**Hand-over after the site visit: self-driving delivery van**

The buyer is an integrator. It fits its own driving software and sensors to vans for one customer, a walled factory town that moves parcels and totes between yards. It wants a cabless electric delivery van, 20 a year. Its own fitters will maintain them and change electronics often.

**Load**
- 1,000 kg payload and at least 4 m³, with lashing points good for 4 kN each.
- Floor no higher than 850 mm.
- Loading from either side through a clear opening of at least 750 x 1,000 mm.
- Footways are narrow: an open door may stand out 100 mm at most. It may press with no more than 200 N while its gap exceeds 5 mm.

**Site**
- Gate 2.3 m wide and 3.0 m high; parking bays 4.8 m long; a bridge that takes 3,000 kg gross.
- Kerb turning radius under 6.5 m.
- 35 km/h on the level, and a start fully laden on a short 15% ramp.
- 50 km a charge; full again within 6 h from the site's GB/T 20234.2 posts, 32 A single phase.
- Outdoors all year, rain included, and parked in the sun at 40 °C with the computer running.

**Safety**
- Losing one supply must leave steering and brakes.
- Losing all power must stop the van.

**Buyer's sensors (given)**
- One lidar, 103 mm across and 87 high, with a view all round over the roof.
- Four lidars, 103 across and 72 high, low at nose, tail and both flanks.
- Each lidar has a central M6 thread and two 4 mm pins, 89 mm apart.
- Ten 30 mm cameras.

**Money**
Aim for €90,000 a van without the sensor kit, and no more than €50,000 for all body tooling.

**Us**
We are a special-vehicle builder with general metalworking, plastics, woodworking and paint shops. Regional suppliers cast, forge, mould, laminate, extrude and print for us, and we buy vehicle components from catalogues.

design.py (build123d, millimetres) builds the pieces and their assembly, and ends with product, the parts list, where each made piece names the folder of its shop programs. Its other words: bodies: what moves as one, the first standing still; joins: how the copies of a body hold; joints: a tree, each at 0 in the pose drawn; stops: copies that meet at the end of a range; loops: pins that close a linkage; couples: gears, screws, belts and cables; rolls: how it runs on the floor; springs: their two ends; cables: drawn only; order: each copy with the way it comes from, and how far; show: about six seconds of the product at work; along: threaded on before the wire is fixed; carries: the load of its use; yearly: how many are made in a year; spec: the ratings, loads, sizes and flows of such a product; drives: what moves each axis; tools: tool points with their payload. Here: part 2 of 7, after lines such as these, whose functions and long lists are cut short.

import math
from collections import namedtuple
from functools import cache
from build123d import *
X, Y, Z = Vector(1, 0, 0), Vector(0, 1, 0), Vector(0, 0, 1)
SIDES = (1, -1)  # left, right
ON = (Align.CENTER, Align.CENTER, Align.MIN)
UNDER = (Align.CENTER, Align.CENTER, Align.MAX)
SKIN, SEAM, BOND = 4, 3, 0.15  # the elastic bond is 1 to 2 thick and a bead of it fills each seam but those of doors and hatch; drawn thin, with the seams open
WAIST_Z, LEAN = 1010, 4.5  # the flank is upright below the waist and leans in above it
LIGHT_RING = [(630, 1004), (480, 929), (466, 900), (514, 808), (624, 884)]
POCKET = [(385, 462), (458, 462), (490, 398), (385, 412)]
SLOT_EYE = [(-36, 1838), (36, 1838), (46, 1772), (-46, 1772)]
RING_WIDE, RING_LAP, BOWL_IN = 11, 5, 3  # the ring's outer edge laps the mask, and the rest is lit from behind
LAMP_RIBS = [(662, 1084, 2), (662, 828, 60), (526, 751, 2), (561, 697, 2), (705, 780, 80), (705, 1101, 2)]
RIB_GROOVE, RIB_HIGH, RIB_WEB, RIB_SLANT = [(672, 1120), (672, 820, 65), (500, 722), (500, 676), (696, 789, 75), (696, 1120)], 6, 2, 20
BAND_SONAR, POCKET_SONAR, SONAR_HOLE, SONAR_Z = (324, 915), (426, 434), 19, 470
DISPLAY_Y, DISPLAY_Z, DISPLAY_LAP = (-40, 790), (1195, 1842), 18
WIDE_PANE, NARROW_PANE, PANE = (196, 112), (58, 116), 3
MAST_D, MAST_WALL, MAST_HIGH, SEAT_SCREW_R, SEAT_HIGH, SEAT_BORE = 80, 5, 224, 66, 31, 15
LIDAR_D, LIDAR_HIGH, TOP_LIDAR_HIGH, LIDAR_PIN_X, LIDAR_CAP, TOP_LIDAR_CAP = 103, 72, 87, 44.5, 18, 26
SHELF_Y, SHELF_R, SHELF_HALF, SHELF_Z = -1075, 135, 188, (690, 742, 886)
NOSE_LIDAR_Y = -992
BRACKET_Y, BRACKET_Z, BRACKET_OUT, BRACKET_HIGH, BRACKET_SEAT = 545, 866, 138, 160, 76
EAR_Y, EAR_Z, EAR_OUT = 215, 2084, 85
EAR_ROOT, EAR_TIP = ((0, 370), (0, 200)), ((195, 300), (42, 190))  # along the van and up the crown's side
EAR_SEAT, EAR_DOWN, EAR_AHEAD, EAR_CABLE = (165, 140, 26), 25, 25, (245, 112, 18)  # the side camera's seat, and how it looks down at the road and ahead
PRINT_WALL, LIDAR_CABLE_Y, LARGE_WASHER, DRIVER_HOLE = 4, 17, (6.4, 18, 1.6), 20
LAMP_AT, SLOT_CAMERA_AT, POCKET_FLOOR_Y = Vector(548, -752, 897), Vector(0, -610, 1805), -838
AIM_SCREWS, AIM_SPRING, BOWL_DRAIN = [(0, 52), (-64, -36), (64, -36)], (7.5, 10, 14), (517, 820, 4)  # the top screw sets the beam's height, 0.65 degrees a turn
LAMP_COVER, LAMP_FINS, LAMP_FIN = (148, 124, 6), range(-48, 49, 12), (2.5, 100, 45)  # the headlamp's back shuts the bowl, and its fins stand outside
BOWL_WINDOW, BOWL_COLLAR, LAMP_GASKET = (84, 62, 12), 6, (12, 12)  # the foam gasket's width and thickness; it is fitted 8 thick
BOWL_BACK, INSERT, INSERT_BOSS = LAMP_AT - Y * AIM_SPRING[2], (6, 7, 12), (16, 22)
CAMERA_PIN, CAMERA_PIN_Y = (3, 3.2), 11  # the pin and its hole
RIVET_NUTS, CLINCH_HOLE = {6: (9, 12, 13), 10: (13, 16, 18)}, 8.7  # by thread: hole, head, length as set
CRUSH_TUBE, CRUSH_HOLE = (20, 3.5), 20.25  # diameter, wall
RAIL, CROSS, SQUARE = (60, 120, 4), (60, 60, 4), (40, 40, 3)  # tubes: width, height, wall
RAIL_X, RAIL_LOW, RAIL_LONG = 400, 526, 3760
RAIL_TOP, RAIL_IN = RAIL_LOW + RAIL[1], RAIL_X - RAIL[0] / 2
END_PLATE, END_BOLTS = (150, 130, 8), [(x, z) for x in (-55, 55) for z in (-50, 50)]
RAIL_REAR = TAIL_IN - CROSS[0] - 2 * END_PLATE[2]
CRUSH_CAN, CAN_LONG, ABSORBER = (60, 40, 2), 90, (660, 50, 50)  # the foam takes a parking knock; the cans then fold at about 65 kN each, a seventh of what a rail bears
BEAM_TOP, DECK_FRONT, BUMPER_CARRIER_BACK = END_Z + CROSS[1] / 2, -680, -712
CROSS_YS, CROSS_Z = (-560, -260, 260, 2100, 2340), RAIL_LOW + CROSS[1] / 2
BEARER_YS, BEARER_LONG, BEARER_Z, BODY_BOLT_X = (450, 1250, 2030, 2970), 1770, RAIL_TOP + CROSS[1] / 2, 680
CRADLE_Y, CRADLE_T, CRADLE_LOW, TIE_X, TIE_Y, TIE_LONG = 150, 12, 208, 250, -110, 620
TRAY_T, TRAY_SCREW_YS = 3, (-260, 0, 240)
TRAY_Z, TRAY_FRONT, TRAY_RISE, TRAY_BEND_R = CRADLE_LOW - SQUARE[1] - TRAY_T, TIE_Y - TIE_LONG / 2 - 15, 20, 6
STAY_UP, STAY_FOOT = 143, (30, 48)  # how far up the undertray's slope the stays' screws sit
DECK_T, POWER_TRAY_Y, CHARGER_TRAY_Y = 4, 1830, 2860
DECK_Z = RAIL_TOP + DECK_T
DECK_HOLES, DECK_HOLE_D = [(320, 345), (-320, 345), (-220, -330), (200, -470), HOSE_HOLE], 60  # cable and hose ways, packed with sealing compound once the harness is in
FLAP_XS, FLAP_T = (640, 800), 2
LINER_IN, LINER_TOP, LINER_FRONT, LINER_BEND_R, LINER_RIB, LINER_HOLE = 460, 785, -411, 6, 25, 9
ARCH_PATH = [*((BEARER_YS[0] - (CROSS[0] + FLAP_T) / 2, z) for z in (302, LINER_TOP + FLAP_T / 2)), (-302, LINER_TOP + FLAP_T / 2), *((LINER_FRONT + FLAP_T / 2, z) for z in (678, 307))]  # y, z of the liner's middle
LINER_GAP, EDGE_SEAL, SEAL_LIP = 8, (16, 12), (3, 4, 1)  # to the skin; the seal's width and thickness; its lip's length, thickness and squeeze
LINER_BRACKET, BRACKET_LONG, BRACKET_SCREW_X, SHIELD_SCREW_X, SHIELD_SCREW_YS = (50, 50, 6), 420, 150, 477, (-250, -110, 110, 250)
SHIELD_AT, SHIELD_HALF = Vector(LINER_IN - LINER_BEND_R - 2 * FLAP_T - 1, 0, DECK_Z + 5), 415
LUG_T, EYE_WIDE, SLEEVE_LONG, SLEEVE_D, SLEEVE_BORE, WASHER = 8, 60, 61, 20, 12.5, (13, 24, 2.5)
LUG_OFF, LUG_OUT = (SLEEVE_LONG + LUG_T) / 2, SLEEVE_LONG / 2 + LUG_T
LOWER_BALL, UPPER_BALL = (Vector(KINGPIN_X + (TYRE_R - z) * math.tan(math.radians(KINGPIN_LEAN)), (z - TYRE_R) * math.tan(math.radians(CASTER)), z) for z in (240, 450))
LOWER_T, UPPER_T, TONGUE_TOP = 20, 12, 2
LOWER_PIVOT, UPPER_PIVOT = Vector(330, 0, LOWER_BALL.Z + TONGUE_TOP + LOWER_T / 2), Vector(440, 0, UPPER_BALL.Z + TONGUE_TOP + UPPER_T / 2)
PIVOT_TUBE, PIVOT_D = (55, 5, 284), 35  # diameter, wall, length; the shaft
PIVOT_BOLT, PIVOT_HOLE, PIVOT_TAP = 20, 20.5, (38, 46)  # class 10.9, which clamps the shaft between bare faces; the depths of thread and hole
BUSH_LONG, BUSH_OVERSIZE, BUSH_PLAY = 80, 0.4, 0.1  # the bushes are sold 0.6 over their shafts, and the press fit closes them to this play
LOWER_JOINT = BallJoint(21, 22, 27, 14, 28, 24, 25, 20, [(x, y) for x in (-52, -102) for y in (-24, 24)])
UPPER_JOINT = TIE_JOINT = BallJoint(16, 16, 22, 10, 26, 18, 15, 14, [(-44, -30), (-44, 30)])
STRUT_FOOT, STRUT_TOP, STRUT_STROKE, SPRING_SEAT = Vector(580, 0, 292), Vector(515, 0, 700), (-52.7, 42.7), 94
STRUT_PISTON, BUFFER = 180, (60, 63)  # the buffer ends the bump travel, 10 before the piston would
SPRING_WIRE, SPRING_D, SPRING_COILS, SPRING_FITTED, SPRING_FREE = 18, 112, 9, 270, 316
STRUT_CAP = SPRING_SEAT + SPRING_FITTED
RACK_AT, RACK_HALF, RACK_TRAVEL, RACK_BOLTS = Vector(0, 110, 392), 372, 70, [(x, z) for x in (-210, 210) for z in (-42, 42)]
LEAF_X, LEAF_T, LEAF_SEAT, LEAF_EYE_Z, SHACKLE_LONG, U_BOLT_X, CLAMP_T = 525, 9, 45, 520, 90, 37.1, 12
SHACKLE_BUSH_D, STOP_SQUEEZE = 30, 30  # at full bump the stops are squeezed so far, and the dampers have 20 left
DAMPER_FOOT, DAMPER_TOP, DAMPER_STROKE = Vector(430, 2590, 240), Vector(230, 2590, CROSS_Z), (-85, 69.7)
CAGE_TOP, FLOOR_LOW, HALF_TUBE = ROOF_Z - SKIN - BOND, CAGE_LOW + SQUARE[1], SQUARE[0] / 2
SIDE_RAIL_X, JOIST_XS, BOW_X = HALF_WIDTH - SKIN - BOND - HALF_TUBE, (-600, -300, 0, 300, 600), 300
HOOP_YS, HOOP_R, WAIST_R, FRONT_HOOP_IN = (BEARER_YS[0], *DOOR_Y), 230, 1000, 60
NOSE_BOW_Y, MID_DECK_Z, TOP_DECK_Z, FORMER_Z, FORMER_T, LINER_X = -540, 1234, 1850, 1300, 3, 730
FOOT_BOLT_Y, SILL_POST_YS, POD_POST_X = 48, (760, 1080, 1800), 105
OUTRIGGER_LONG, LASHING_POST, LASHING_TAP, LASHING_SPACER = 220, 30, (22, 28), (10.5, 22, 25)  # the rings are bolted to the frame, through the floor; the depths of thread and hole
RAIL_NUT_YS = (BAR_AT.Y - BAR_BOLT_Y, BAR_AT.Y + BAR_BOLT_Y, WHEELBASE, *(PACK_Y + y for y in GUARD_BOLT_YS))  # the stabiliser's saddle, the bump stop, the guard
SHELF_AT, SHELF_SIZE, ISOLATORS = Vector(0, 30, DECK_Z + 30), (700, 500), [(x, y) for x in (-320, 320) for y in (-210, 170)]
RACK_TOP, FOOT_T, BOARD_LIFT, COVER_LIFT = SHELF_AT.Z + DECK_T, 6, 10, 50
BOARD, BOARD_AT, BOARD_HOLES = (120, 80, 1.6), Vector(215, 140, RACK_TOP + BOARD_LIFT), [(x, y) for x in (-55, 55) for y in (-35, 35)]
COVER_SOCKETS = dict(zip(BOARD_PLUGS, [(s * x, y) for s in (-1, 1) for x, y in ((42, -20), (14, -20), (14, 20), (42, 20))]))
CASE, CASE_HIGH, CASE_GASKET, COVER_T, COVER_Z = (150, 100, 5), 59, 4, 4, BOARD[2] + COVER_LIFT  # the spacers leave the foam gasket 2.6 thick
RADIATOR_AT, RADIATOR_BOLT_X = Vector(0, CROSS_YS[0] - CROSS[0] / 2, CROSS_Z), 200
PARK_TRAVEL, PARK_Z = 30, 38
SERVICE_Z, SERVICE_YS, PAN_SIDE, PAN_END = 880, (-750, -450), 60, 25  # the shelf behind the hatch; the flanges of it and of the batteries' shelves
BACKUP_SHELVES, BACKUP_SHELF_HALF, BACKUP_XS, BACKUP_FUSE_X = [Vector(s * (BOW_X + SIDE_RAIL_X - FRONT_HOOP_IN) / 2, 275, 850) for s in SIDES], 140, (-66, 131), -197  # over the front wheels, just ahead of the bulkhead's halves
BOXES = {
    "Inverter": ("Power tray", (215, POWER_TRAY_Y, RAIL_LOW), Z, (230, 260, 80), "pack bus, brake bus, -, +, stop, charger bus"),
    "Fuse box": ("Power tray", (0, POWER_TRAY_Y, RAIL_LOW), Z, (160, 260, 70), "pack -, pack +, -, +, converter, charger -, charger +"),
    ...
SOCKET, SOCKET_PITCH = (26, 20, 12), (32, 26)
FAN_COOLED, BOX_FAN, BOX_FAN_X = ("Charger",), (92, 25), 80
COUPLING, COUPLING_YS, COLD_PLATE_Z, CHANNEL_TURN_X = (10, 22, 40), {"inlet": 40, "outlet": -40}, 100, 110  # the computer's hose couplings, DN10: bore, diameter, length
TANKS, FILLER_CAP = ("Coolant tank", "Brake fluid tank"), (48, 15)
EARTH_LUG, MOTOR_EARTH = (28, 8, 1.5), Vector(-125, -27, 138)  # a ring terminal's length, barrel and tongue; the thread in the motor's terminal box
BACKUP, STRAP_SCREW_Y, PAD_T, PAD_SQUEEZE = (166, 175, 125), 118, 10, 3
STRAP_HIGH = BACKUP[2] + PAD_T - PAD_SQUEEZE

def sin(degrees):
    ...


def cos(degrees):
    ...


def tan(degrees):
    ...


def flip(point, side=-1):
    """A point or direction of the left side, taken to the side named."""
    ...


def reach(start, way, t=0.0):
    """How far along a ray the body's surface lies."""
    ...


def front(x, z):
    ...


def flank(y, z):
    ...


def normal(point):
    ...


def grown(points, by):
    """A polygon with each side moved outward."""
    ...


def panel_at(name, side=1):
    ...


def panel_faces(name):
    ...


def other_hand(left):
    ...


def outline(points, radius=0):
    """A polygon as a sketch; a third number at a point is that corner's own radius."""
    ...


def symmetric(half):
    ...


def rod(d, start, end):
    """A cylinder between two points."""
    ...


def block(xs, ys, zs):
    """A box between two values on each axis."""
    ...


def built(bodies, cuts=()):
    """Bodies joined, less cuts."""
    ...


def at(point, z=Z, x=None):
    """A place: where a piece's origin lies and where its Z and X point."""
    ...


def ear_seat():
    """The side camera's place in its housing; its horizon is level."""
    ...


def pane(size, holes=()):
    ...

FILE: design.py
def make_pod_narrow_window():
    return pane(NARROW_PANE)


def turned(profile):
    """A piece of revolution about Z from its (r, z) outline."""
    section = Plane.XZ * outline(profile)
    with BuildPart() as part:
        revolve(section, Axis.Z)
    return part.part


LENS_RING = [(25, 0), (31, 0), (31, 9), (30, 10), (25, 10)]
LIDAR_SEAT = [(0, 0), (92, 0), (92, 10), (76, SEAT_HIGH), (0, SEAT_HIGH)]


def make_lens_hood():
    return turned(LENS_RING)


def make_lidar_seat():
    """Four blind threads, reached only from inside; a central screw, two dowels and the cable's way for the lidar."""
    blank = turned(LIDAR_SEAT)
    with BuildPart() as part:
        add(blank)
        with Locations(Plane.XY.rotated((180, 0, 0))):
            CounterBoreHole(3.3, 6, SEAT_BORE)
            with PolarLocations(SEAT_SCREW_R, 4):
                Hole(3, 14)
                Hole(2.5, 18)
        with Locations((0, LIDAR_CABLE_Y, 0)):
            Hole(6.5)
        with Locations(*[(s * LIDAR_PIN_X, 0, SEAT_HIGH) for s in SIDES]):
            Hole(2.1, 6)
    return part.part


def lidar_body(high):
    """A spinning lidar: one central M6 thread and two locating pins in its base."""
    r = LIDAR_D / 2
    case = turned([(0, 0), (r, 0), (r, 14), (r - 1.5, 14), (r - 1.5, high), (0, high)])
    with BuildPart() as part:
        add(case)
        add(rod(6, (0, 0, 0), (0, 0, 12)), mode=Mode.SUBTRACT)
        add([rod(4, (s * LIDAR_PIN_X, 0, -3), (s * LIDAR_PIN_X, 0, 0)) for s in SIDES])
    return part.part


def make_lidar():
    return lidar_body(LIDAR_HIGH - LIDAR_CAP)  # its sealed rotor is left out


def make_roof_lidar():
    case, room = lidar_body(TOP_LIDAR_HIGH - TOP_LIDAR_CAP), turned([(8, 18), (47, 18), (47, TOP_LIDAR_HIGH), (8, TOP_LIDAR_HIGH)])
    return built([case], [room])


def make_roof_lidar_rotor():
    return built([turned([(8.05, 18.1), (45, 18.1), (45, 60.9), (8.05, 60.9)])], [block((-50, 50), (-50, -34), (24, 56))])


def make_lidar_cap():
    return turned([(0, 0), (LIDAR_D / 2, 0), (LIDAR_D / 2, LIDAR_CAP, 4), (0, LIDAR_CAP)])


def make_roof_lidar_cap():
    return turned([(0, 0), (LIDAR_D / 2, 0), (LIDAR_D / 2, TOP_LIDAR_CAP, 6), (0, TOP_LIDAR_CAP)])


def make_gnss_antenna():
    return turned([(0, -22), (8, -22), (8, 0), (70, 0), (84, 22), (78, 36, 8), (0, 38)])


def make_antenna_nut():
    return built([hexagon(14, 0, 8)], [rod(16, (0, 0, 0), (0, 0, 8))])


def lidar_holes(x, y, z):
    """The screw, pin and cable holes of a lidar that stands at that point on a printed wall."""
    return [rod(d, (x + u, y + v, z + 1), (x + u, y + v, z - 2 * PRINT_WALL)) for u, v, d in ((0, 0, 6.6), (LIDAR_PIN_X, 0, 4.5), (-LIDAR_PIN_X, 0, 4.5), (0, LIDAR_CABLE_Y, 13))]


def parted(solid, name, which, shift, way):
    """What is left of a solid toward way, if a panel's outer (0) or inner (1) face, moved back by shift, cuts it."""
    face = panel_faces(name)[which].moved(Pos(Y=shift) * panel_at(name))
    return max(solid.split(face, keep=Keep.ALL), key=lambda s: max(Vector(v).dot(way) for v in s.vertices()))


def shelf_body(under):
    foot, knee_z, high = SHELF_Z
    centre, r = SHELF_Y + SHELF_R, SHELF_R - under
    with BuildPart() as part:
        revolve(Plane.XZ.offset(-centre) * outline([(0, foot + under), (r - 45, foot + 14 + under), (r, knee_z + under / 2), (r, high - under), (0, high - under)]), Axis((0, centre, 0), Z))
        if not under:  # the webs that blend it into the bumper
            with BuildSketch(Plane.XY.offset(knee_z + 6)):
                with BuildLine():
                    for s in SIDES:
                        RadiusArc((s * (r - 0.5) * sin(62), centre - (r - 0.5) * cos(62)), (s * SHELF_HALF, -926), s * 260)
                    Polyline((SHELF_HALF, -926), (SHELF_HALF, -880), (-SHELF_HALF, -880), (-SHELF_HALF, -926))
                    Line(*[(s * (r - 0.5) * sin(62), centre - (r - 0.5) * cos(62)) for s in SIDES])
                make_face()
            extrude(amount=high - knee_z - 6, dir=Z)
    return part.part


def make_lidar_shelf():
    outer, room = parted(shelf_body(0).solid(), "bumper centre", 0, -BOND, -Y), shelf_body(PRINT_WALL)
    with BuildPart() as part:
        add(outer)
        add([room, *lidar_holes(0, NOSE_LIDAR_Y, SHELF_Z[2]), rod(DRIVER_HOLE, (0, NOSE_LIDAR_Y, SHELF_Z[0] - 5), (0, NOSE_LIDAR_Y, SHELF_Z[1]))], mode=Mode.SUBTRACT)
    return part.part


def bracket_body(under):
    """Stands out toward -Y from a wall at y = 0, with its top at z = 0."""
    side_view = outline([(under, -under, 0), (under - BRACKET_OUT, -under, 12 - under), (under + 6 - BRACKET_OUT, 45 + under - BRACKET_HIGH, 30 - under), (under, under - BRACKET_HIGH, 0)])
    plan = outline(symmetric([(82 - under, under, 0), (66 - under, under - BRACKET_OUT - 1, 45 - under)]))
    with BuildPart() as part:
        extrude(plan, -BRACKET_HIGH)
        extrude(Plane.YZ * side_view, 100, both=True, mode=Mode.INTERSECT)
    return part.part


def make_lidar_bracket():
    outer, room = bracket_body(0), bracket_body(PRINT_WALL)
    with BuildPart() as part:
        add(outer)
        add(room & block((-100, 100), (-200, -PRINT_WALL), (-200, 0)), mode=Mode.SUBTRACT)
        add([*lidar_holes(0, -BRACKET_SEAT, 0), rod(DRIVER_HOLE, (0, -BRACKET_SEAT, -BRACKET_HIGH), (0, -BRACKET_SEAT, -80)), rod(50, (0, 1, -60), (0, -10, -60))], mode=Mode.SUBTRACT)
    return part.part


def ear_corners():
    return [Vector(u, v, out) for (us, vs), out in ((EAR_ROOT, 0), (EAR_TIP, EAR_OUT)) for u in us for v in vs]


def ear_face():
    """The housing's swept-back front, where its window lies."""
    return Plane((0, 0, 0), (EAR_TIP[0][0], 0, EAR_OUT), (-EAR_OUT, 0, EAR_TIP[0][0]))


def ear_pane(inset):
    corners = [tuple(ear_face().to_local_coords(ear_corners()[k]))[:2] for k in (0, 4, 5, 1)]
    return outline(grown([(max(u, 3 * inset), v) for u, v in corners], -inset), 8)


@cache
def make_camera_housing_left():
    wedge, opening = ConvexPolyhedron(ear_corners()).solid(), ear_face() * ear_pane(12)
    with BuildPart() as part:
        add(wedge)
        split(bisect_by=Plane.YZ.offset(5))
        add(wedge.offset_3d([], -PRINT_WALL, kind=Kind.INTERSECTION), mode=Mode.SUBTRACT)
        extrude(opening, PRINT_WALL + 1, dir=-ear_face().z_dir, mode=Mode.SUBTRACT)
        add(wedge & ear_seat() * rod(34, (0, 0, 0), -Z * 80))
        add([ear_seat() * rod(d, (0, y, top), (0, y, low)) for d, y, top, low in ((6.6, 0, 0, -8), (LARGE_WASHER[1] + 1, 0, -PRINT_WALL, -56), (CAMERA_PIN[1], CAMERA_PIN_Y, 0, -3))], mode=Mode.SUBTRACT)
        add(rod(EAR_CABLE[2], (*EAR_CABLE[:2], 0), (*EAR_CABLE[:2], PRINT_WALL + 1)), mode=Mode.SUBTRACT)
    return part.part


def make_camera_housing_right():
    return other_hand(make_camera_housing_left())


def make_camera_window():
    return plate(ear_pane(3), PANE)


def make_camera():
    """A 30 mm camera with one M6 thread and a locating pin in its back."""
    pin = rod(CAMERA_PIN[0], (0, CAMERA_PIN_Y, -2.5), (0, CAMERA_PIN_Y, 0))
    return built([block((-15, 15), (-15, 15), (0, 26)), rod(20, (0, 0, 26), (0, 0, 42)), pin], [rod(6, (0, 0, 0), (0, 0, 12))])


def nose_prism(points, grow, floor_y):
    """An outline on the nose, grown all round and drawn forward from floor_y."""
    return Solid.extrude((Plane.XZ.offset(-floor_y) * outline(grown(points, grow), max(9 + grow / 2, 3))).face(), Y * -300)


@cache
def cup(name, points, grow, floor_y, holes=()):
    """A printed cup that is bonded behind a window in a panel."""
    outer = parted(nose_prism(points, grow + PRINT_WALL + 1, floor_y + PRINT_WALL), name, 1, BOND, Y)
    return built([outer], [nose_prism(points, grow, floor_y), *(rod(d, (x, floor_y, z), (x, floor_y + PRINT_WALL, z)) for x, z, d in holes)])


@cache
def bezel(name, points, grow, wide, high):
    """A printed rim that is bonded round a window, on the outside."""
    outer = parted(parted(nose_prism(points, grow, -620), name, 0, -BOND, -Y), name, 0, -high, Y)
    return built([outer], [nose_prism(points, grow - wide, -620)])


def lamp_seal(thickness, extra=0):
    """A ring round the window in the bowl's back: the gasket, or with 1 extra at each edge its seat."""
    wide, high, r = BOWL_WINDOW
    inner, outer = (oblong(wide + 2 * out, high + 2 * out, r + out) for out in (1 - extra, 1 + LAMP_GASKET[0] + extra))
    return plate(outer, thickness, 0, windows=[inner])


@cache
def make_lamp_bowl_left():
    """The headlamp goes in from behind, through a window with a collar for the gasket and three bosses for the aiming screws."""
    seat, (boss, long) = at(BOWL_BACK, -Y), INSERT_BOSS
    bowl = cup("lamp mask", tuple(LIGHT_RING), -BOWL_IN, BOWL_BACK.Y - PRINT_WALL, (BOWL_DRAIN,))
    back_wall = [plate(oblong(*LAMP_COVER[:2], 20), PRINT_WALL, 0), Pos(Z=-BOWL_COLLAR) * lamp_seal(BOWL_COLLAR, 1), *(rod(boss, (u, v, 0), (u, v, long)) for u, v in AIM_SCREWS)]
    holes = [plate(oblong(*BOWL_WINDOW), PRINT_WALL, 0), *(rod(INSERT[1], (u, v, 0), (u, v, long - PRINT_WALL)) for u, v in AIM_SCREWS)]
    return built([bowl, *(seat * body for body in back_wall)], [seat * hole for hole in holes])


def make_lamp_gasket():
    return lamp_seal(LAMP_GASKET[1])


def make_lamp_bowl_right():
    return other_hand(make_lamp_bowl_left())


def make_light_ring_left():
    return bezel("lamp mask", tuple(LIGHT_RING), 0, RING_WIDE, 6)


def make_light_ring_right():
    return other_hand(make_light_ring_left())


@cache
def make_light_strip_left():
    """Stuck round the bowl's wall, just behind the light ring."""
    band = parted(parted(nose_prism(LIGHT_RING, -BOWL_IN, -620), "lamp mask", 1, 10, -Y), "lamp mask", 1, 2, Y)
    return built([band], [nose_prism(LIGHT_RING, -BOWL_IN - 3, -620)])


def make_light_strip_right():
    return other_hand(make_light_strip_left())


def ribs_at(side):
    return panel_at("lamp mask", side) * Rot(Z=side * RIB_SLANT)


@cache
def make_lamp_ribs_left():
    """Two ribs on one web, which run round the lamp's outer side and bottom."""
    blank, groove = (Solid.extrude((Plane.XZ.offset(680) * outline(points)).face(), Y * -240) for points in (LAMP_RIBS, RIB_GROOVE))
    own = ribs_at(1).inverse()
    return built([own * parted(parted(blank, "lamp mask", 0, -BOND, -Y), "lamp mask", 0, -RIB_HIGH, Y)], [own * parted(groove, "lamp mask", 0, -RIB_WEB, -Y)])


def make_lamp_ribs_right():
    return other_hand(make_lamp_ribs_left())


def make_bumper_pocket_left():
    return cup("bumper centre", tuple(POCKET), 2, POCKET_FLOOR_Y, ((*POCKET_SONAR, SONAR_HOLE),))


def make_bumper_pocket_right():
    return other_hand(make_bumper_pocket_left())


def make_slot_camera_cup():
    return cup("slot window", tuple(SLOT_EYE), 2, SLOT_CAMERA_AT.Y, ((0, SLOT_CAMERA_AT.Z, 6.6), (0, SLOT_CAMERA_AT.Z + CAMERA_PIN_Y, CAMERA_PIN[1]), (12, SLOT_CAMERA_AT.Z - 11, 9)))


def make_slot_camera_hood():
    return bezel("slot window", tuple(SLOT_EYE), 7, 6, 22)


def make_headlamp_module():
    """Its die-cast back, behind z = 0, is the bowl's cover and the heat sink."""
    (wide, high, t), (fin, long, deep) = LAMP_COVER, LAMP_FIN
    cover = plate(oblong(wide, high, 20), t, -t, [(u, v, 6.6) for u, v in AIM_SCREWS])
    fins = [block((x - fin / 2, x + fin / 2), (-high / 2, long - high / 2), (-t, -t - deep)) for x in LAMP_FINS]
    return built([cover, plate(oblong(76, 54, 10), 40, 0), turned([(0, 40), (25, 40), (25, 54, 12), (0, 56)]), *fins])


def make_tail_lamp():
    with BuildPart() as part:
        with BuildSketch():
            RectangleRounded(300, 110, 20)
        extrude(amount=24)
        fillet(part.edges().group_by(Axis.Z)[-1], 8)
        Cylinder(9, 14, align=UNDER)
    return part.part


def make_display():
    """Its cover glass laps the opening and is bonded to the flank."""
    wide, high = DISPLAY_Y[1] - DISPLAY_Y[0], round((DISPLAY_Z[1] - DISPLAY_Z[0]) / cos(LEAN))
    with BuildPart() as part:
        with BuildSketch():
            RectangleRounded(wide, high, 8)
        extrude(amount=4)
        with BuildSketch():
            RectangleRounded(wide - 2 * DISPLAY_LAP - 8, high - 2 * DISPLAY_LAP - 8, 14)
        extrude(amount=-48)
    return part.part


def make_stop_button():
    return turned([(0, -52), (10, -52), (10, -20), (11, -20), (11, 0), (15, 0), (15, 12), (9, 12), (9, 20), (20, 20), (20, 32, 7), (0, 34)])


def make_stop_button_nut():
    return turned([(11, 0), (15, 0), (15, 8), (11, 8)])


def make_charge_inlet():
    return turned([(0, -60), (28, -60), (28, 0), (42, 0), (42, 5), (35, 5), (35, 22, 5), (0, 22)])


def make_ultrasonic_sensor():
    """Its holder is bonded behind the panel, z = 0; its painted membrane lies flush with the outside, in a silicone ring."""
    r = SONAR_HOLE / 2 - 0.3
    return turned([(0, -SKIN - BOND), (r, -SKIN - BOND), (r, 0), (15, 0), (15, 3), (12, 3), (12, 28), (0, 28)])


# ======== Plates, tubes and folded sheet
def plate(face, thickness, low=None, holes=(), windows=()):
    """A flat piece with round holes (x, y, d) and windows; it lies about z = 0 unless its underside is given."""
    with BuildPart() as part:
        with BuildSketch(Plane.XY.offset(-thickness / 2 if low is None else low)):
            add(face)
            for x, y, d in holes:
                with Locations((x, y)):
                    Circle(d / 2, mode=Mode.SUBTRACT)
            for window in windows:
                add(window, mode=Mode.SUBTRACT)
        extrude(amount=thickness, dir=Z)
    return part.part


def oblong(wide, long, radius=0, x=0, y=0):
    return outline([(x + i * wide / 2, y + k * long / 2) for i, k in ((-1, -1), (1, -1), (1, 1), (-1, 1))], radius)


def flange(start, end, t, r, legs):
    """What is folded up (or down) from the edge start to end of a sheet that lies on z = 0, left of that edge. legs: (angle, straight length)."""
    start, end = Vector(start), Vector(end)
    along = (end - start).normalized()
    point, heading, sides = Vector(0, t / 2), 0, ([], [])
    across = lambda a: Vector(-sin(a), cos(a))
    for angle, long in legs:
        arm = math.copysign(r + t / 2, angle)
        centre = point + across(heading) * arm
        run = Vector(cos(heading + angle), sin(heading + angle)) * long
        for edges, off in zip(sides, (t / 2, -t / 2)):
            arc = [centre + across(heading + angle * k / 2) * (off - arm) for k in range(3)]
            edges += [Edge.make_three_point_arc(*arc), Edge.make_line(arc[2], arc[2] + run)]
        heading += angle
        point = centre - across(heading) * arm + run
    section = Face(Wire([*sides[0], *sides[1], Edge.make_line((0, 0), (0, t)), Edge.make_line(sides[0][-1] @ 1, sides[1][-1] @ 1)]))
    return Solid.extrude(Plane(start, along.cross(Z), -along) * section, end - start)


def drilling(d, start, end, sink=0):
    """A hole; with sink, its start is countersunk to that diameter."""
    if not sink:
        return rod(d, start, end)
    long = (end - start).length
    return at(start, end - start) * turned([(0, 0), (sink / 2, 0), (d / 2, (sink - d) / 2), (d / 2, long), (0, long)])


def nut_hole(d, mouth, way):
    """The hole for a rivet nut in a tube's wall."""
    hole, head, _ = RIVET_NUTS[d]
    return hole, Vector(mouth), Vector(mouth) + way * 6, head


ACROSS = {"X": Plane.YZ, "Y": Plane.XZ, "Z": Plane.XY}


def tube(axis, size, long, holes=(), steel=True):
    """A box tube about the origin."""
    wide, high, wall = size
    with BuildPart() as part:
        with BuildSketch(ACROSS[axis]):
            if steel:
                RectangleRounded(wide, high, 2 * wall)
                RectangleRounded(wide - 2 * wall, high - 2 * wall, wall, mode=Mode.SUBTRACT)
            else:
                Rectangle(wide, high)
                Rectangle(wide - 2 * wall, high - 2 * wall, mode=Mode.SUBTRACT)
        extrude(amount=long / 2, both=True)
        if holes:
            add([drilling(*hole) for hole in holes], mode=Mode.SUBTRACT)
    return part.part


def angle_bar(axis, size, long, holes):
    """An angle with its heel on the axis."""
    wide, high, wall = size
    section = ACROSS[axis] * outline([(0, 0), (wide, 0), (wide, wall), (wall, wall), (wall, high), (0, high)])
    with BuildPart() as part:
        extrude(section, long / 2, both=True)
        add([rod(*hole) for hole in holes], mode=Mode.SUBTRACT)
    return part.part


def bent_line(path):
    """A line in the XY plane through corners (x, y, radius)."""
    line = Wire.make_polygon([p[:2] for p in path], close=False)
    for x, y, r in path[1:-1]:
        line = line.fillet_2d(r, [line.vertices().sort_by_distance((x, y, 0))[0]])
    return line


def bent_tube(path, holes=()):
    line = bent_line(path)
    with BuildPart() as part:
        with BuildSketch(Plane(path[0][:2], Z, Vector(path[1][:2]) - Vector(path[0][:2]))):
            Rectangle(*SQUARE[:2])
            Rectangle(SQUARE[0] - 2 * SQUARE[2], SQUARE[1] - 2 * SQUARE[2], mode=Mode.SUBTRACT)
        sweep(path=line)
        add([drilling(*hole) for hole in (*holes, (5.5, Vector(path[0]) + (0, 70, 0), Vector(path[0]) + (0, 70, HALF_TUBE)))], mode=Mode.SUBTRACT)
    return part.part


def about_x(profile, y=0, z=0):
    """A body of revolution about a line along X, from its (r, x) outline."""
    return turned(profile).moved(at((0, y, z), X))


def pair(*places, sym="x"):
    """Places on the left, then the same on the right, for a piece that is symmetric across its own axis sym."""
    planes = [Plane(p) for p in places]
    return [*places, *(Plane(flip(p.origin), flip(p.x_dir) * (-1 if sym == "x" else 1), flip(p.z_dir) * (-1 if sym == "z" else 1)).location for p in planes)]


def upright(y):
    """A plate across the van, drawn in x and z."""
    return Plane.XZ.offset(-y).location


def lengthwise(x):
    """A plate along the van, drawn in y and z."""
    return Plane.YZ.offset(x).location


# ======== Standard parts
HEXAGON = {6: (10, 4, 5.2, 7), 8: (13, 5.3, 6.8, 9.2), 10: (16, 6.4, 8.4, 11.4), 12: (18, 7.5, 10.8, 14.4), 14: (21, 8.8, 12.8, 17), 20: (30, 12.5, 18, 24)}  # across flats, head, nut, nut with insert
FLANGE_HEAD = {8: (13, 8.1, 18, 1.2), 10: (15, 9.2, 22.3, 1.5), 12: (16, 11.5, 26.6, 1.8)}  # across flats, head, flange, its edge
CAP_HEAD = {3: (5.5, 2.5), 5: (8.5, 4), 6: (10, 5)}  # head, key


@cache
def hex_bolt(d, long):
    with BuildPart() as part:
        with BuildSketch():
            RegularPolygon(HEXAGON[d][0] / 2, 6, major_radius=False)
        extrude(amount=HEXAGON[d][1])
        Cylinder(d / 2, long, align=UNDER)
    return part.part

@cache
def flange_bolt(d, long):
    flats, high, rim, edge = FLANGE_HEAD[d]
    with BuildPart() as part:
        with BuildSketch():
            RegularPolygon(flats / 2, 6, major_radius=False)
        extrude(amount=high)
        Cylinder(rim / 2, edge, align=ON)
        Cylinder(d / 2, long, align=UNDER)
    return part.part


@cache
def lock_nut(d):
    with BuildPart() as part:
        with BuildSketch():
            RegularPolygon(HEXAGON[d][0] / 2, 6, major_radius=False)
        extrude(amount=HEXAGON[d][2])
        Cylinder(0.47 * HEXAGON[d][0], HEXAGON[d][3], align=ON)
        Hole(d / 2)
    return part.part


@cache
def cap_screw(d, long):
    with BuildPart() as part:
        Cylinder(CAP_HEAD[d][0] / 2, d, align=ON)
        Cylinder(d / 2, long, align=UNDER)
        with BuildSketch(Plane.XY.offset(d)):
            RegularPolygon(CAP_HEAD[d][1] / 2, 6, major_radius=False)
        extrude(amount=-0.55 * d, mode=Mode.SUBTRACT)
    return part.part


@cache
def countersunk_screw(d, long):
    return turned([(0, 0), (1.12 * d, 0), (d / 2, -0.62 * d), (d / 2, -long), (0, -long)])


@cache
def rivet_nut(d):
    hole, head, long = RIVET_NUTS[d]
    neck, thread_top = d / 2 + 0.6, d + 0.5 - long  # the collar that forms behind the wall is left off
    return turned([(d / 2, -long), (hole / 2, -long), (hole / 2, (hole - head) / 2), (head / 2, 0), (neck, 0), (neck, thread_top), (d / 2, thread_top)])


def make_clinch_nut():
    return turned([(3, -0.9), (CLINCH_HOLE / 2, -0.9), (CLINCH_HOLE / 2, 0), (5.5, 0), (5.5, 4), (3, 4)])


def make_aiming_insert():
    bore, d, long = INSERT
    return turned([(bore / 2, -long), (d / 2, -long), (d / 2, 0), (bore / 2, 0)])


def make_deck_grommet():
    r = DECK_HOLE_D / 2
    return turned([(r - 3, -2), (r + 4, -2), (r + 4, 0), (r, 0), (r, DECK_T), (r + 4, DECK_T), (r + 4, DECK_T + 2), (r - 3, DECK_T + 2)])


# ======== Bought boxes
def box_at(name):
    point, up = BOXES[name][1:3]
    return at(point, up, -X if up.Z < 0 else X)


def box_feet(name):
    wide, long, _ = BOXES[name][3]
    return [(x, s * (long / 2 + 9)) for x in ((15 - wide / 2, wide / 2 - 15) if wide > 150 else (0,)) for s in SIDES]


def box_sockets(name):
    """The mouth of each socket, in as many columns as they need."""
    (_, long, high), listed = BOXES[name][3:]
    names = listed.split(", ")
    columns = math.ceil(len(names) / (long // SOCKET_PITCH[1]))
    rows = math.ceil(len(names) / columns)
    return {socket: Vector(SOCKET_PITCH[0] * (k // rows - (columns - 1) / 2), long * ((k % rows + 0.5) / rows - 0.5), high + SOCKET[2]) for k, socket in enumerate(names) if socket}


def box_screws(*names):
    return [box_at(name) * Pos(x, y, FOOT_T) for name in names for x, y in box_feet(name)]


def boxes_on(carrier):
    return [name for name in BOXES if BOXES[name][0] == carrier]


def box_holes(carrier, y=0, d=CLINCH_HOLE):
    return [(p.position.X, p.position.Y - y, d) for p in box_screws(*boxes_on(carrier))]


def bought_box(name):
    """A case on a foot plate, with its sockets and, if it is large, cooling ribs and perhaps two fans."""
    (wide, long, high), sockets = BOXES[name][3], box_sockets(name).values()
    grooves = range(30 + round(max((p.X for p in sockets), default=0)), wide // 2 - 10, 16)
    with BuildPart() as part:
        Box(wide, long + 36, FOOT_T, align=ON)
        with Locations(*box_feet(name)):
            Hole(3.3)
        with BuildSketch():
            RectangleRounded(wide - 2, long, 6)
        extrude(amount=high)
        if wide > 150 and grooves:
            with Locations(*[(s * x, 0, high) for s in SIDES for x in grooves]):
                Box(8, long, 16, mode=Mode.SUBTRACT)
        for socket in sockets:
            with Locations(socket):
                Box(*SOCKET, align=UNDER)
        if name in FAN_COOLED:
            with Locations(*[(s * BOX_FAN_X, 0, high) for s in SIDES]):
                add(fan(*BOX_FAN))
        if name in TANKS:
            with Locations((0, 0, high)):
                Cylinder(FILLER_CAP[0] / 2, FILLER_CAP[1], align=ON)
    return part.part


def coupling_mouth(port):
    return Vector(-BOXES["Computer"][3][0] / 2 - COUPLING[2], COUPLING_YS[port], COLD_PLATE_Z)


def make_computer():
    """Its boards lie on a cold plate, whose channel joins the two hose couplings in its right side."""
    bore, d, _ = COUPLING
    legs = [(coupling_mouth(port), Vector(CHANNEL_TURN_X, y, COLD_PLATE_Z)) for port, y in COUPLING_YS.items()]
    turn = plate(oblong(d, COUPLING_YS["inlet"] - COUPLING_YS["outlet"] + d, bore / 2, CHANNEL_TURN_X), d, COLD_PLATE_Z - d / 2)  # the channel's fins are left off
    return built([bought_box("Computer"), *(rod(d, *leg) for leg in legs)], [turn, *(rod(bore, *leg) for leg in legs)])


def make_parking_actuator():
    return built([bought_box("Parking actuator")], [rod(16.1, (0, 0, PARK_Z), (0, 90, PARK_Z)), block((-12.05, 12.05), (40 - PARK_TRAVEL, 60), (PARK_Z - 12.05, PARK_Z + 12.05))])


def make_parking_rod():
    """The pull rod with its nut and the yoke for both cables."""
    return built([block((-12, 12), (40, 60), (PARK_Z - 12, PARK_Z + 12)), rod(16, (0, 60, PARK_Z), (0, 140, PARK_Z)), block((-45, 45), (140, 152), (PARK_Z - 10, PARK_Z + 10))])


def make_radiator():
    """Hangs by two ears from the front cross member, whose front face is y = 0."""
    ears = [block((s * RADIATOR_BOLT_X - 20, s * RADIATOR_BOLT_X + 20), (-FOOT_T, 0), (-45, 16)) for s in SIDES]
    fins = [block((x, x + 8), (-40, 0), (-225, -60)) for x in range(-212, 210, 16)]
    return built([block((-260, 260), (-36, 0), (-245, -40)), *ears], [*fins, *(rod(7, (s * RADIATOR_BOLT_X, -FOOT_T, 0), (s * RADIATOR_BOLT_X, 0, 0)) for s in SIDES)])


def fan(size, deep):
    with BuildPart() as part:
        Box(size, size, deep, align=ON)
        Hole(0.47 * size)
        Cylinder(0.19 * size, deep, align=ON)
        with Locations((0, 0, deep / 2)), PolarLocations(0.33 * size, 7):  # its rotor is drawn fast to its frame
            Box(0.31 * size, 0.2 * size, 3, rotation=(35, 0, 0))
    return part.part


def make_radiator_fan():
    return fan(200, 50)


def make_backup_battery():
    wide, long, high = BACKUP
    return built([plate(oblong(wide, long, 6), high, 0), *(rod(14, (s * 60, 60, high), (s * 60, 60, high + 10)) for s in SIDES)])


def make_battery_strap():
    half = BACKUP[1] / 2 + 1
    legs = [flange((s * 20, s * half), (-s * 20, s * half), 2, 3, [(-90, STRAP_HIGH - DECK_T - 8), (90, 35)]) for s in SIDES]
    return built([plate(oblong(40, 2 * half), 2, 0), *legs], [rod(7, (0, s * STRAP_SCREW_Y, -200), (0, s * STRAP_SCREW_Y, 0)) for s in SIDES])


def make_battery_pad():
    return plate(oblong(40, BACKUP[1] - 15, 5), PAD_T, 0)


def make_battery_seat():
    return plate(oblong(BACKUP[0] + 30, 2 * STRAP_SCREW_Y + 30, 10), DECK_T, 0, [(0, s * STRAP_SCREW_Y, 7) for s in SIDES], [oblong(BACKUP[0] + 0.6, BACKUP[1] + 0.6, 5)])


def pan(half, near, far, holes, ear=0):
    """A shelf from y = near to far. Its ends are folded down; its sides are folded up, half from the middle, and run on by ear to their welds."""
    r, slot = 6, 8
    edge, lip = half - r - DECK_T, half - 45
    notch = lambda y, end, way: [(lip, y), (lip, y + way * slot, 3), (lip + slot, y + way * slot, 3), (lip + slot, end), (edge, end)]
    sheet = plate(outline(symmetric(notch(near, near, 1) + notch(far, far + ear, -1)[::-1])), DECK_T, 0, holes)
    ends = [flange((s * lip, y), (-s * lip, y), DECK_T, r, [(-90, PAN_END)]) for s, y in zip(SIDES, (far, near))]
    return built([sheet, *ends, *(flange(*[(s * edge, y) for y in (near, far + ear)[::s]], DECK_T, r, [(90, PAN_SIDE)]) for s in SIDES)])


def earth_holes(carrier, y=0):
    return [(p.position.X, p.position.Y - y, CLINCH_HOLE) for owner, p in EARTHS if owner == carrier]


def make_service_shelf():
    return pan(BOW_X - HALF_TUBE, *SERVICE_YS, box_holes("Service shelf") + earth_holes("Service shelf"))


def make_battery_shelf():
    x, y, _ = BACKUP_SHELVES[0]
    holes = [*((u, s * STRAP_SCREW_Y) for u in BACKUP_XS for s in SIDES), *((BACKUP_FUSE_X + u, v) for u, v in box_feet("Battery fuse"))]
    return pan(x - BOW_X - HALF_TUBE, -BACKUP_SHELF_HALF, BACKUP_SHELF_HALF, [(*p, CLINCH_HOLE) for p in holes], HOOP_YS[0] + 12 - y - BACKUP_SHELF_HALF)


def make_earth_lug():
    """Its barrel points along X."""
    long, barrel, t = EARTH_LUG
    return built([plate(oblong(22, 12, 5, 5), t, 0, [(0, 0, 6.4)]), rod(barrel - 1, (12, 0, barrel / 2), (long, 0, barrel / 2))])


def make_isolator():
    return turned([(0, 11), (4, 11), (4, 0), (20, 0), (20, 30), (4, 30), (4, 19), (0, 19)])


def make_rack_shelf():
    wide, long = SHELF_SIZE
    holes = [*box_holes("Rack shelf", SHELF_AT.Y), *((x, y, 9) for x, y in ISOLATORS), *((BOARD_AT.X + x, BOARD_AT.Y - SHELF_AT.Y + y, 3) for x, y in BOARD_HOLES)]
    return built([plate(oblong(wide, long + 20), DECK_T, 0, holes), *(flange((s * wide / 2, s * (long / 2 + 10)), (-s * wide / 2, s * (long / 2 + 10)), DECK_T, 6, [(90, 25)]) for s in SIDES)])


def make_controller_board():
    return plate(oblong(*BOARD[:2]), BOARD[2], 0, [(x, y, 3.2) for x, y in BOARD_HOLES])


@cache
def standoff(high):
    """M3, male and female, standing on z = 0."""
    with BuildPart() as part:
        with BuildSketch():
            RegularPolygon(2.75, 6, major_radius=False)
        extrude(amount=high)
        Cylinder(1.5, 6, align=UNDER)
        add(rod(3, (0, 0, high - 7), (0, 0, high)), mode=Mode.SUBTRACT)
    return part.part


def make_controller_case():
    return tube("Z", CASE, CASE_HIGH, steel=False)


def make_controller_gasket():
    wide, long, wall = CASE
    return plate(oblong(wide, long, 2), CASE_GASKET, windows=[oblong(wide - 2 * wall - 2, long - 2 * wall - 2, 3)])


def make_controller_cover():
    return plate(oblong(*CASE[:2], 2), COVER_T, 0, [*((x, y, 3.4) for x, y in BOARD_HOLES), *((x, y, 16.2) for x, y in COVER_SOCKETS.values())])


def make_controller_socket():
    """M12 to IEC 61076-2-101, with an M16 x 1.5 thread and a sealing ring under its flange."""
    return turned([(0, -15), (8, -15), (8, 0), (10, 0), (10, 4), (6, 4), (6, -5), (4.2, -5), (4.2, 4), (0, 4)])


def make_socket_nut():
    return built([hexagon(11, 0, 3)], [rod(16, (0, 0, 0), (0, 0, 3))])


# ======== Frame
RAIL_MID = RAIL_REAR - RAIL_LONG / 2
VENT = (5.5, (0, 0, 0), (0, 0, -40))  # lets the air out of a tube that is welded shut


def make_frame_rail():
    return tube("Y", RAIL, RAIL_LONG, [VENT[:2] + ((0, 0, -70),), *(nut_hole(10, (0, y - RAIL_MID, -RAIL[1] / 2), Z) for y in RAIL_NUT_YS)])


def make_cross_member():
    return tube("X", CROSS, 2 * RAIL_IN, [nut_hole(6, (s * RADIATOR_BOLT_X, -CROSS[0] / 2, 0), Y) for s in SIDES])


def make_damper_beam():
    return tube("X", CROSS, 2 * RAIL_IN, [(CRUSH_HOLE, (s * DAMPER_TOP.X, 40, 0), (s * DAMPER_TOP.X, -40, 0)) for s in SIDES])


def make_body_bearer():
    return tube("X", CROSS, BEARER_LONG, [*((CRUSH_HOLE, (s * BODY_BOLT_X, 0, -40), (s * BODY_BOLT_X, 0, 40)) for s in SIDES), *(nut_hole(6, (s * x, -CROSS[0] / 2, 0), Y) for s in SIDES for x in FLAP_XS)])


def make_crush_tube():
    """Welded through a box tube, so that a bolt clamps solid steel."""
    d, wall = CRUSH_TUBE
    return ring(d - 2 * wall, d, CROSS[1])


def make_end_plate():
    return plate(oblong(*END_PLATE[:2], 8), END_PLATE[2], holes=[(x, z, 11) for x, z in END_BOLTS])


def make_crash_beam():
    return tube("X", CROSS, 1040)


def make_crush_can():
    return tube("Y", CRUSH_CAN, CAN_LONG, [VENT])


def make_bumper_absorber():
    return plate(oblong(*ABSORBER[:2]), ABSORBER[2])


def make_outrigger():
    return tube("X", CROSS, OUTRIGGER_LONG)


def make_lashing_post():
    """It hangs under z = 0."""
    with BuildPart() as part:
        Box(LASHING_POST, LASHING_POST, FLOOR_TOP - LASHING_SPACER[2] - RAIL_TOP - CROSS[1], align=UNDER)
        Hole(5, LASHING_TAP[0])
        Hole((10 - PITCH[10]) / 2, LASHING_TAP[1])
    return part.part


def make_cradle_plate():
    """The pair is welded in on gauge bars as long as the pivot shafts, and the pivot holes are then drilled in line."""
    face = outline(symmetric([(RAIL_IN + 15, CRADLE_LOW, 20), (475, 430, 30), (475, 490, 20), (RAIL_X + 30, RAIL_LOW)]))
    holes = [*((s * p.X, p.Z, PIVOT_HOLE) for s in SIDES for p in (LOWER_PIVOT, UPPER_PIVOT)), *((x, RACK_AT.Z + z, 13) for x, z in RACK_BOLTS)]
    return plate(face, CRADLE_T, holes=holes, windows=[oblong(300, 190, 40, y=370)])


def make_cradle_gusset():
    """Leads the braking force from a cradle plate into the rail's inner side and the next cross member."""
    root, foot, high = CRADLE_Y + CRADLE_T, CRADLE_LOW + 8, RAIL_LOW + 74
    near, far = (CROSS_YS[2] + s * CROSS[0] / 2 for s in (-1, 1))
    return plate(outline([(root, foot), (root + 25, foot), (far, RAIL_LOW - 16), (far, RAIL_LOW), (near - 2, RAIL_LOW, 4), (near - 2, high, 8), (root, high, 8)]), LUG_T)


def make_cradle_tie():
    return tube("Y", SQUARE, TIE_LONG, [nut_hole(6, (0, y, -HALF_TUBE), Z) for y in TRAY_SCREW_YS])


def make_strut_tower():
    """Its leg runs down to the rail's underside. The weld there fills the rail's round corner, and leads the leg's pull into the bottom wall."""
    x, _, z = STRUT_TOP
    out = RAIL_X + RAIL[0] / 2
    return plate(outline([(RAIL_IN, DECK_Z), (out, DECK_Z), (out, RAIL_LOW), (out + 14, RAIL_LOW), (out + 34, z - 26, 25), (x + 26, z - 26, 20), (x + 26, z + 30, 24), (RAIL_IN + 30, z + 30, 20), (RAIL_IN, DECK_Z + 20)]), LUG_T, holes=[(x, z, 12.5)])


def make_spring_hanger():
    drop = RAIL_TOP - LEAF_EYE_Z
    return plate(outline(symmetric([(30, -28, 24), (42, drop)])), LUG_T, holes=[(0, 0, 12.5)])


def make_shackle_block():
    high = 2 * (RAIL_TOP - LEAF_EYE_Z - SHACKLE_LONG)
    return built([block((-EYE_WIDE / 2, EYE_WIDE / 2), (-25, 25), (-high / 2, high / 2))], [rod(SHACKLE_BUSH_D, (-40, 0, 0), (40, 0, 0))])


def make_shackle_bush():
    return ring(SLEEVE_D + BUSH_PLAY, SHACKLE_BUSH_D + BUSH_OVERSIZE, EYE_WIDE)


def make_shackle_plate():
    return plate(oblong(40, SHACKLE_LONG + 42, 18), LUG_T, holes=[(0, s * SHACKLE_LONG / 2, 12.5) for s in SIDES])


def make_pivot_sleeve():
    r, half = SLEEVE_D / 2, SLEEVE_LONG / 2
    return turned([(SLEEVE_BORE / 2, -half), (r - 0.5, -half), (r, 0.5 - half), (r, half - 0.5), (r - 0.5, half), (SLEEVE_BORE / 2, half)])


def equipment_tray(name, y):
    edges = [flange((s * RAIL_X, s * 160), (-s * RAIL_X, s * 160), DECK_T, 8, [(-90, 25)]) for s in SIDES]
    return built([plate(oblong(2 * RAIL_X, 320), DECK_T, 0, box_holes(name, y) + earth_holes(name, y)), *edges])


def make_power_tray():
    return equipment_tray("Power tray", POWER_TRAY_Y)


def make_charger_tray():
    return equipment_tray("Charger tray", CHARGER_TRAY_Y)


def bonding_tab(z, t, r, point, wide=44, lap=16, clear=0, screws=()):
    """A tab of a level sheet at height z that lies against the skin at point, or so far clear of it: the corners of its tongue, and the folded tab."""
    out = normal(point)
    level = Vector(out.X, out.Y).normalized()
    along, up = Z.cross(level), 1 if point.Z > z else -1
    angle = up * 90 + round(math.degrees(math.asin(out.Z)), 1)
    leg, inner = level * cos(angle) + Z * sin(angle), point - out * SKIN
    sag = max(-reach(point + along * (i * wide / 2) + leg * (k * lap), out) for i in (-1, 0, 1) for k in (-1, 0, 1))
    axis_z = z + t + r if up > 0 else z - r
    axis = Vector(inner.X, inner.Y, axis_z) - level * ((r + t + max(clear, BOND + sag) - out.Z * (inner.Z - axis_z)) / out.dot(level))
    a, b = (Vector(axis.X, axis.Y) + along * (s * wide / 2) for s in (-1, 1))
    holes = [rod(CLINCH_HOLE, *(p.position - Z * z + leg.cross(along) * (s * 20) for s in SIDES)) for p in screws]
    return [tuple(p)[:2] for p in (a - level * 25, a, b, b - level * 25)], built([flange(a, b, t, r, [(angle, round((inner - axis).dot(leg) + lap))])], holes)


def former(z, t, r, points, rest, holes=()):
    """A level sheet whose tabs carry the skin at points, which run anticlockwise seen from above; rest closes its outline."""
    tabs = [bonding_tab(z, t, r, *(p if isinstance(p, tuple) else [p])) for p in points]
    return built([plate(outline([p for tongue, _ in tabs for p in tongue] + rest), t, 0, holes), *(tab for _, tab in tabs)])


def round_nose(left):
    return [flip(p) for p in left[::-1]] + left


def make_nose_deck():
    """It ends behind the crush cans; its two tabs carry the bumper's corners."""
    holes = [*box_holes("Nose deck"), *earth_holes("Nose deck"), *((x, SHELF_AT.Y + y, 9) for x, y in ISOLATORS), *((x, y, DECK_HOLE_D) for x, y in DECK_HOLES),
             *((s * BOW_X, NOSE_BOW_Y + k * FOOT_BOLT_Y, 9) for s in SIDES for k in SIDES)]
    (tongue, left), (_, right) = (bonding_tab(RAIL_TOP, DECK_T, 8, flip(front(790, DECK_Z + 24), s)) for s in SIDES)
    face = outline(symmetric([(660, DECK_FRONT), *tongue, (760, -440), (RAIL_X + 30, -440, 20), (RAIL_X + 30, 400)]))
    return built([plate(face, DECK_T, 0, holes), left, right])


def make_bumper_carrier():
    """A thin sheet on the front crash beam, whose tabs carry the bumper and crumple with it."""
    return former(BEAM_TOP, FLAP_T, 4, round_nose([front(250, BEAM_TOP + 24), front(610, BEAM_TOP - 24)]), symmetric([(580, BUMPER_CARRIER_BACK)]))


def tray_slope():
    """The underside of the undertray's rising front, in the tray's own frame."""
    up = Vector(0, sin(TRAY_RISE), cos(TRAY_RISE))
    return Plane(Y * TRAY_FRONT + (Z - up) * (TRAY_BEND_R + TRAY_T), X, up)


def make_undertray():
    """Runs under the cradle and rises to the chin; the radiator breathes through its slots."""
    face = outline(symmetric([(600, TRAY_FRONT), (600, TRAY_FRONT + 40), (470, TRAY_FRONT + 110, 20), (470, TIE_Y + TIE_LONG / 2, 30)]))
    base = plate(face, TRAY_T, 0, [(s * TIE_X, TIE_Y + y, 7) for s in SIDES for y in TRAY_SCREW_YS])
    cuts = [*(plate(oblong(16, 130, 7, x, -290), 10) for x in range(-240, 241, 40)), *(rod(7, (s * RAIL_X, -STAY_UP, -5), (s * RAIL_X, -STAY_UP, 5)) for s in SIDES)]
    return built([base, flange((-600, TRAY_FRONT), (600, TRAY_FRONT), TRAY_T, TRAY_BEND_R, [(TRAY_RISE, 385)])], [tray_slope() * cut for cut in cuts])


def make_undertray_stay():
    """Hangs under a frame rail; its foot, z = 0, lies on the undertray's slope."""
    (wide, long), r = STAY_FOOT, 8
    rise = RAIL_LOW - (STAYS[0] * Pos(0, -long / 2, DECK_T + r)).position.Z
    return built([plate(oblong(wide, long), DECK_T, 0, [(0, 0, CLINCH_HOLE)]), flange((-wide / 2, -long / 2), (wide / 2, -long / 2), DECK_T, r, [(90 - TRAY_RISE, rise)])])


def arch_flats():
    """The left liner's flat runs, from the rear: a plane (X outward, Y along the run, Z toward the wheel), the length, the bend that follows, and the corners at both ends."""
    corners = [Vector(0, y, z) for y, z in ARCH_PATH]
    ways = [(b - a).normalized() for a, b in zip(corners, corners[1:])]
    angles = [0, *(u.get_angle(v) for u, v in zip(ways, ways[1:])), 0]
    backs = [(LINER_BEND_R + FLAP_T / 2) * tan(angle / 2) for angle in angles]
    return [(Plane(corners[k] + way * backs[k], X, X.cross(way)), (corners[k + 1] - corners[k]).length - backs[k] - backs[k + 1], angles[k + 1], corners[k:k + 2]) for k, way in enumerate(ways)]


def skin_x(point):
    """Where the left flank's inside lies beside that point."""
    outer = flank(point.Y, point.Z)
    return round(outer.X - SKIN / normal(outer).X, 1)


def arch_strip(t, edges):
    """A strip that follows the liner; edges gives the x of both its edges from that of the skin."""
    bodies = []
    for plane, long, angle, (first, last) in arch_flats():
        count, under = round(long / 40), plane.offset(-t / 2)
        stations = [(0, first), (5, first), *((long * k / count, plane.origin + plane.y_dir * (long * k / count)) for k in range(1, count)), (long - 5, last), (long, last)]
        inner, outer = zip(*([(x, along) for x in edges(skin_x(point))] for along, point in stations))
        bodies.append(under * plate(outline([*outer, *inner[::-1]]), t, 0))
        if angle:
            bodies.append(under * flange(outer[-1], inner[-1], t, LINER_BEND_R + (FLAP_T - t) / 2, [(angle, 2)]))
    return built(bodies)


@cache
def make_arch_liner_left():
    """Arches over a front wheel, out to the skin. It is screwed to the body bearer, the spray shield and its bracket; legs and slope have a rib along the inner edge."""
    sheet, (rear, _, slope, leg) = arch_strip(FLAP_T, lambda skin: (LINER_IN, skin - LINER_GAP)), arch_flats()
    clear = lambda angle: (LINER_RIB + LINER_BEND_R + 2) * tan(angle / 2)
    ribs = [plane.offset(-FLAP_T / 2) * flange((LINER_IN, long - clear(after)), (LINER_IN, clear(before)), FLAP_T, LINER_BEND_R, [(90, LINER_RIB)])
            for (plane, long, after, _), before in ((rear, 0), (slope, 45), (leg, 45))]
    return built([sheet, *ribs], [seat * rod(LINER_HOLE, Z, -Z * 5) for seat in ARCH_SEATS])


def make_arch_liner_right():
    return other_hand(make_arch_liner_left())


@cache
def make_arch_seal_left():
    """Grips the liner's edge and presses its lip on the skin; drawn free."""
    (wide, thick), (long, lip, squeeze) = EDGE_SEAL, SEAL_LIP
    bodies = [arch_strip(thick, lambda skin: (skin - wide, skin - long)), arch_strip(lip, lambda skin: (skin - 2 * long, skin + squeeze))]
    return built(bodies, [arch_strip(FLAP_T, lambda skin: (LINER_IN, skin - LINER_GAP))])


def make_arch_seal_right():
    return other_hand(make_arch_seal_left())


def make_liner_bracket():
    """Welded to the rail and under the nose deck's wing; it also closes the gap between that and the liner."""
    wide, _, wall = LINER_BRACKET
    return angle_bar("X", LINER_BRACKET, BRACKET_LONG, [(6, (s * BRACKET_SCREW_X, 0, wide / 2), (s * BRACKET_SCREW_X, wall, wide / 2)) for s in SIDES])


def make_spray_shield():
    """Shuts the wheel well off from the electrics, and its top flange carries the liner. It stands on three feet; its slots for the strut towers and its seams with the liner are sealed."""
    near, far, over, high = LUG_OUT - LUG_T - 1, LUG_OUT + 1, STRUT_TOP.Z + 32 - SHIELD_AT.Z, LINER_TOP + FLAP_T - 3 - SHIELD_AT.Z
    face = outline(symmetric([(near, 0), (near, over, 2), (far, over, 2), (far, 0), (SHIELD_HALF, 0), (SHIELD_HALF, high)]))
    feet = [flange((a, 0), (b, 0), FLAP_T, 3, [(-90, 45)]) for a, b in ((-SHIELD_HALF, -far), (-near, near), (far, SHIELD_HALF))]
    holes = [rod(CLINCH_HOLE, *((y, high + up, SHIELD_SCREW_X - SHIELD_AT.X) for up in (0, 10))) for y in SHIELD_SCREW_YS]
    return built([plate(face, FLAP_T, 0), *feet, flange((SHIELD_HALF, high), (-SHIELD_HALF, high), FLAP_T, 3, [(90, 38)])], holes)


def make_splash_guard():
    return plate(oblong(270, 420, 15, y=-185), 2, holes=[(x - sum(FLAP_XS) / 2, 0, 7) for x in FLAP_XS])


# ======== Front suspension
def wishbone(ball, pivot, size, thickness, waist, window):
    """Its pivot is the Y axis; the right one is turned over."""
    long, half = ball.X - pivot.X, size.bolts[-1][1] + 16
    edges = [[(PIVOT_TUBE[0] / 2, s * 125), *((x, s * y, r) for x, y, r in waist), (long - size.cup_r - 6, ball.Y + s * half, 8)] for s in SIDES]
    return plate(outline(edges[0] + edges[1][::-1]), thickness, holes=[(long + x, ball.Y + y, 13) for x, y in size.bolts], windows=[window])


def make_lower_wishbone():
    return wishbone(LOWER_BALL, LOWER_PIVOT, LOWER_JOINT, LOWER_T, [], outline([(60, -70), (180, -35), (180, 35), (60, 70)], 18))


def make_upper_wishbone():
    return wishbone(UPPER_BALL, UPPER_PIVOT, UPPER_JOINT, UPPER_T, [(160, 96, 60)], oblong(146, 128, 55, 116))


def make_pivot_tube():
    d, wall, long = PIVOT_TUBE
    return turned([(d / 2 - wall, -long / 2), (d / 2, -long / 2), (d / 2, long / 2), (d / 2 - wall, long / 2)])


def make_pivot_bush():
    bore, r, rim = (PIVOT_D + BUSH_PLAY) / 2, (PIVOT_TUBE[0] + BUSH_OVERSIZE) / 2 - PIVOT_TUBE[1], PIVOT_TUBE[0] / 2
    return turned([(bore, -BUSH_LONG), (r, -BUSH_LONG), (r, 0), (rim, 0), (rim, 7.75), (bore, 7.75)])


def make_pivot_shaft():
    with BuildPart() as part:
        Cylinder(PIVOT_D / 2, 2 * CRADLE_Y)
        chamfer(part.edges().filter_by(GeomType.CIRCLE), 1)
        for end in (Plane.XY, Plane.XY.rotated((180, 0, 0))):
            with Locations(end.offset(CRADLE_Y)):
                Hole(PIVOT_BOLT / 2, PIVOT_TAP[0])
                Hole((PIVOT_BOLT - PITCH[PIVOT_BOLT]) / 2, PIVOT_TAP[1])
    return part.part


def make_strut_lug():
    drop = STRUT_FOOT.Z - LOWER_PIVOT.Z - LOWER_T / 2
    return plate(outline(symmetric([(36, -drop), (18, 21, 16)])), LUG_T, holes=[(0, 0, 12.5)])


def leaning(foot, head):
    return at(foot, head - foot, X)


def eye(z):
    """A damper's eye with its bush, and the bore for the sleeve."""
    return rod(40, (0, -EYE_WIDE / 2, z), (0, EYE_WIDE / 2, z)), rod(SLEEVE_D + 0.1, (0, -40, z), (0, 40, z))


def damper_body(stroke, piston, *more):
    """The piston, 20 long, stands at that height and meets the tube's ends after the stroke."""
    ring, bore = eye(0)
    end = piston + 20 + stroke[1]
    return built([ring, turned([(0, 14), (12, 14), (23, 30), (23, end + 20), (0, end + 20)]), *more], [bore, rod(36.1, (0, 0, piston + stroke[0]), (0, 0, end)), rod(16.1, (0, 0, end), (0, 0, end + 20))])


def damper_rod(long, piston):
    ring, bore = eye(long)
    return built([rod(36, (0, 0, piston), (0, 0, piston + 20)), rod(16, (0, 0, piston), (0, 0, long - 14)), ring], [bore])


def make_strut_body():
    cap = STRUT_PISTON + STRUT_STROKE[1] + 40
    seat = [rod(SPRING_D + 2, Z * (SPRING_SEAT - 6), Z * SPRING_SEAT), rod(70, Z * SPRING_SEAT, Z * (SPRING_SEAT + 14))]
    return damper_body(STRUT_STROKE, STRUT_PISTON, *seat, rod(BUFFER[0] + 4, Z * (cap - 6), Z * cap))


def make_strut_rod():
    return turned([(0, STRUT_PISTON), (18, STRUT_PISTON), (18, STRUT_PISTON + 20), (8, STRUT_PISTON + 20), (8, STRUT_CAP - 14), (7, STRUT_CAP - 14), (7, STRUT_CAP + 10), (0, STRUT_CAP + 10)])


def make_strut_eye():
    """The upper spring seat with its eye; it screws onto the rod."""
    long = (STRUT_TOP - STRUT_FOOT).length - STRUT_CAP
    ring, bore = eye(long)
    return built([turned([(7, -14), (35, -14), (35, 0), (SPRING_D / 2 - 2, 0), (SPRING_D / 2 - 2, 6), (16, 8), (14, long - 12), (0, long - 12), (0, 14), (7, 14)]), ring], [bore])


def make_strut_buffer():
    """Hangs on the rod under the upper seat; at full bump it is squeezed by 18."""
    d, long = BUFFER
    return turned([(7.75, -14 - long), (d / 2 - 6, -14 - long), (d / 2, 6 - long), (d / 2, -14), (7.75, -14)])
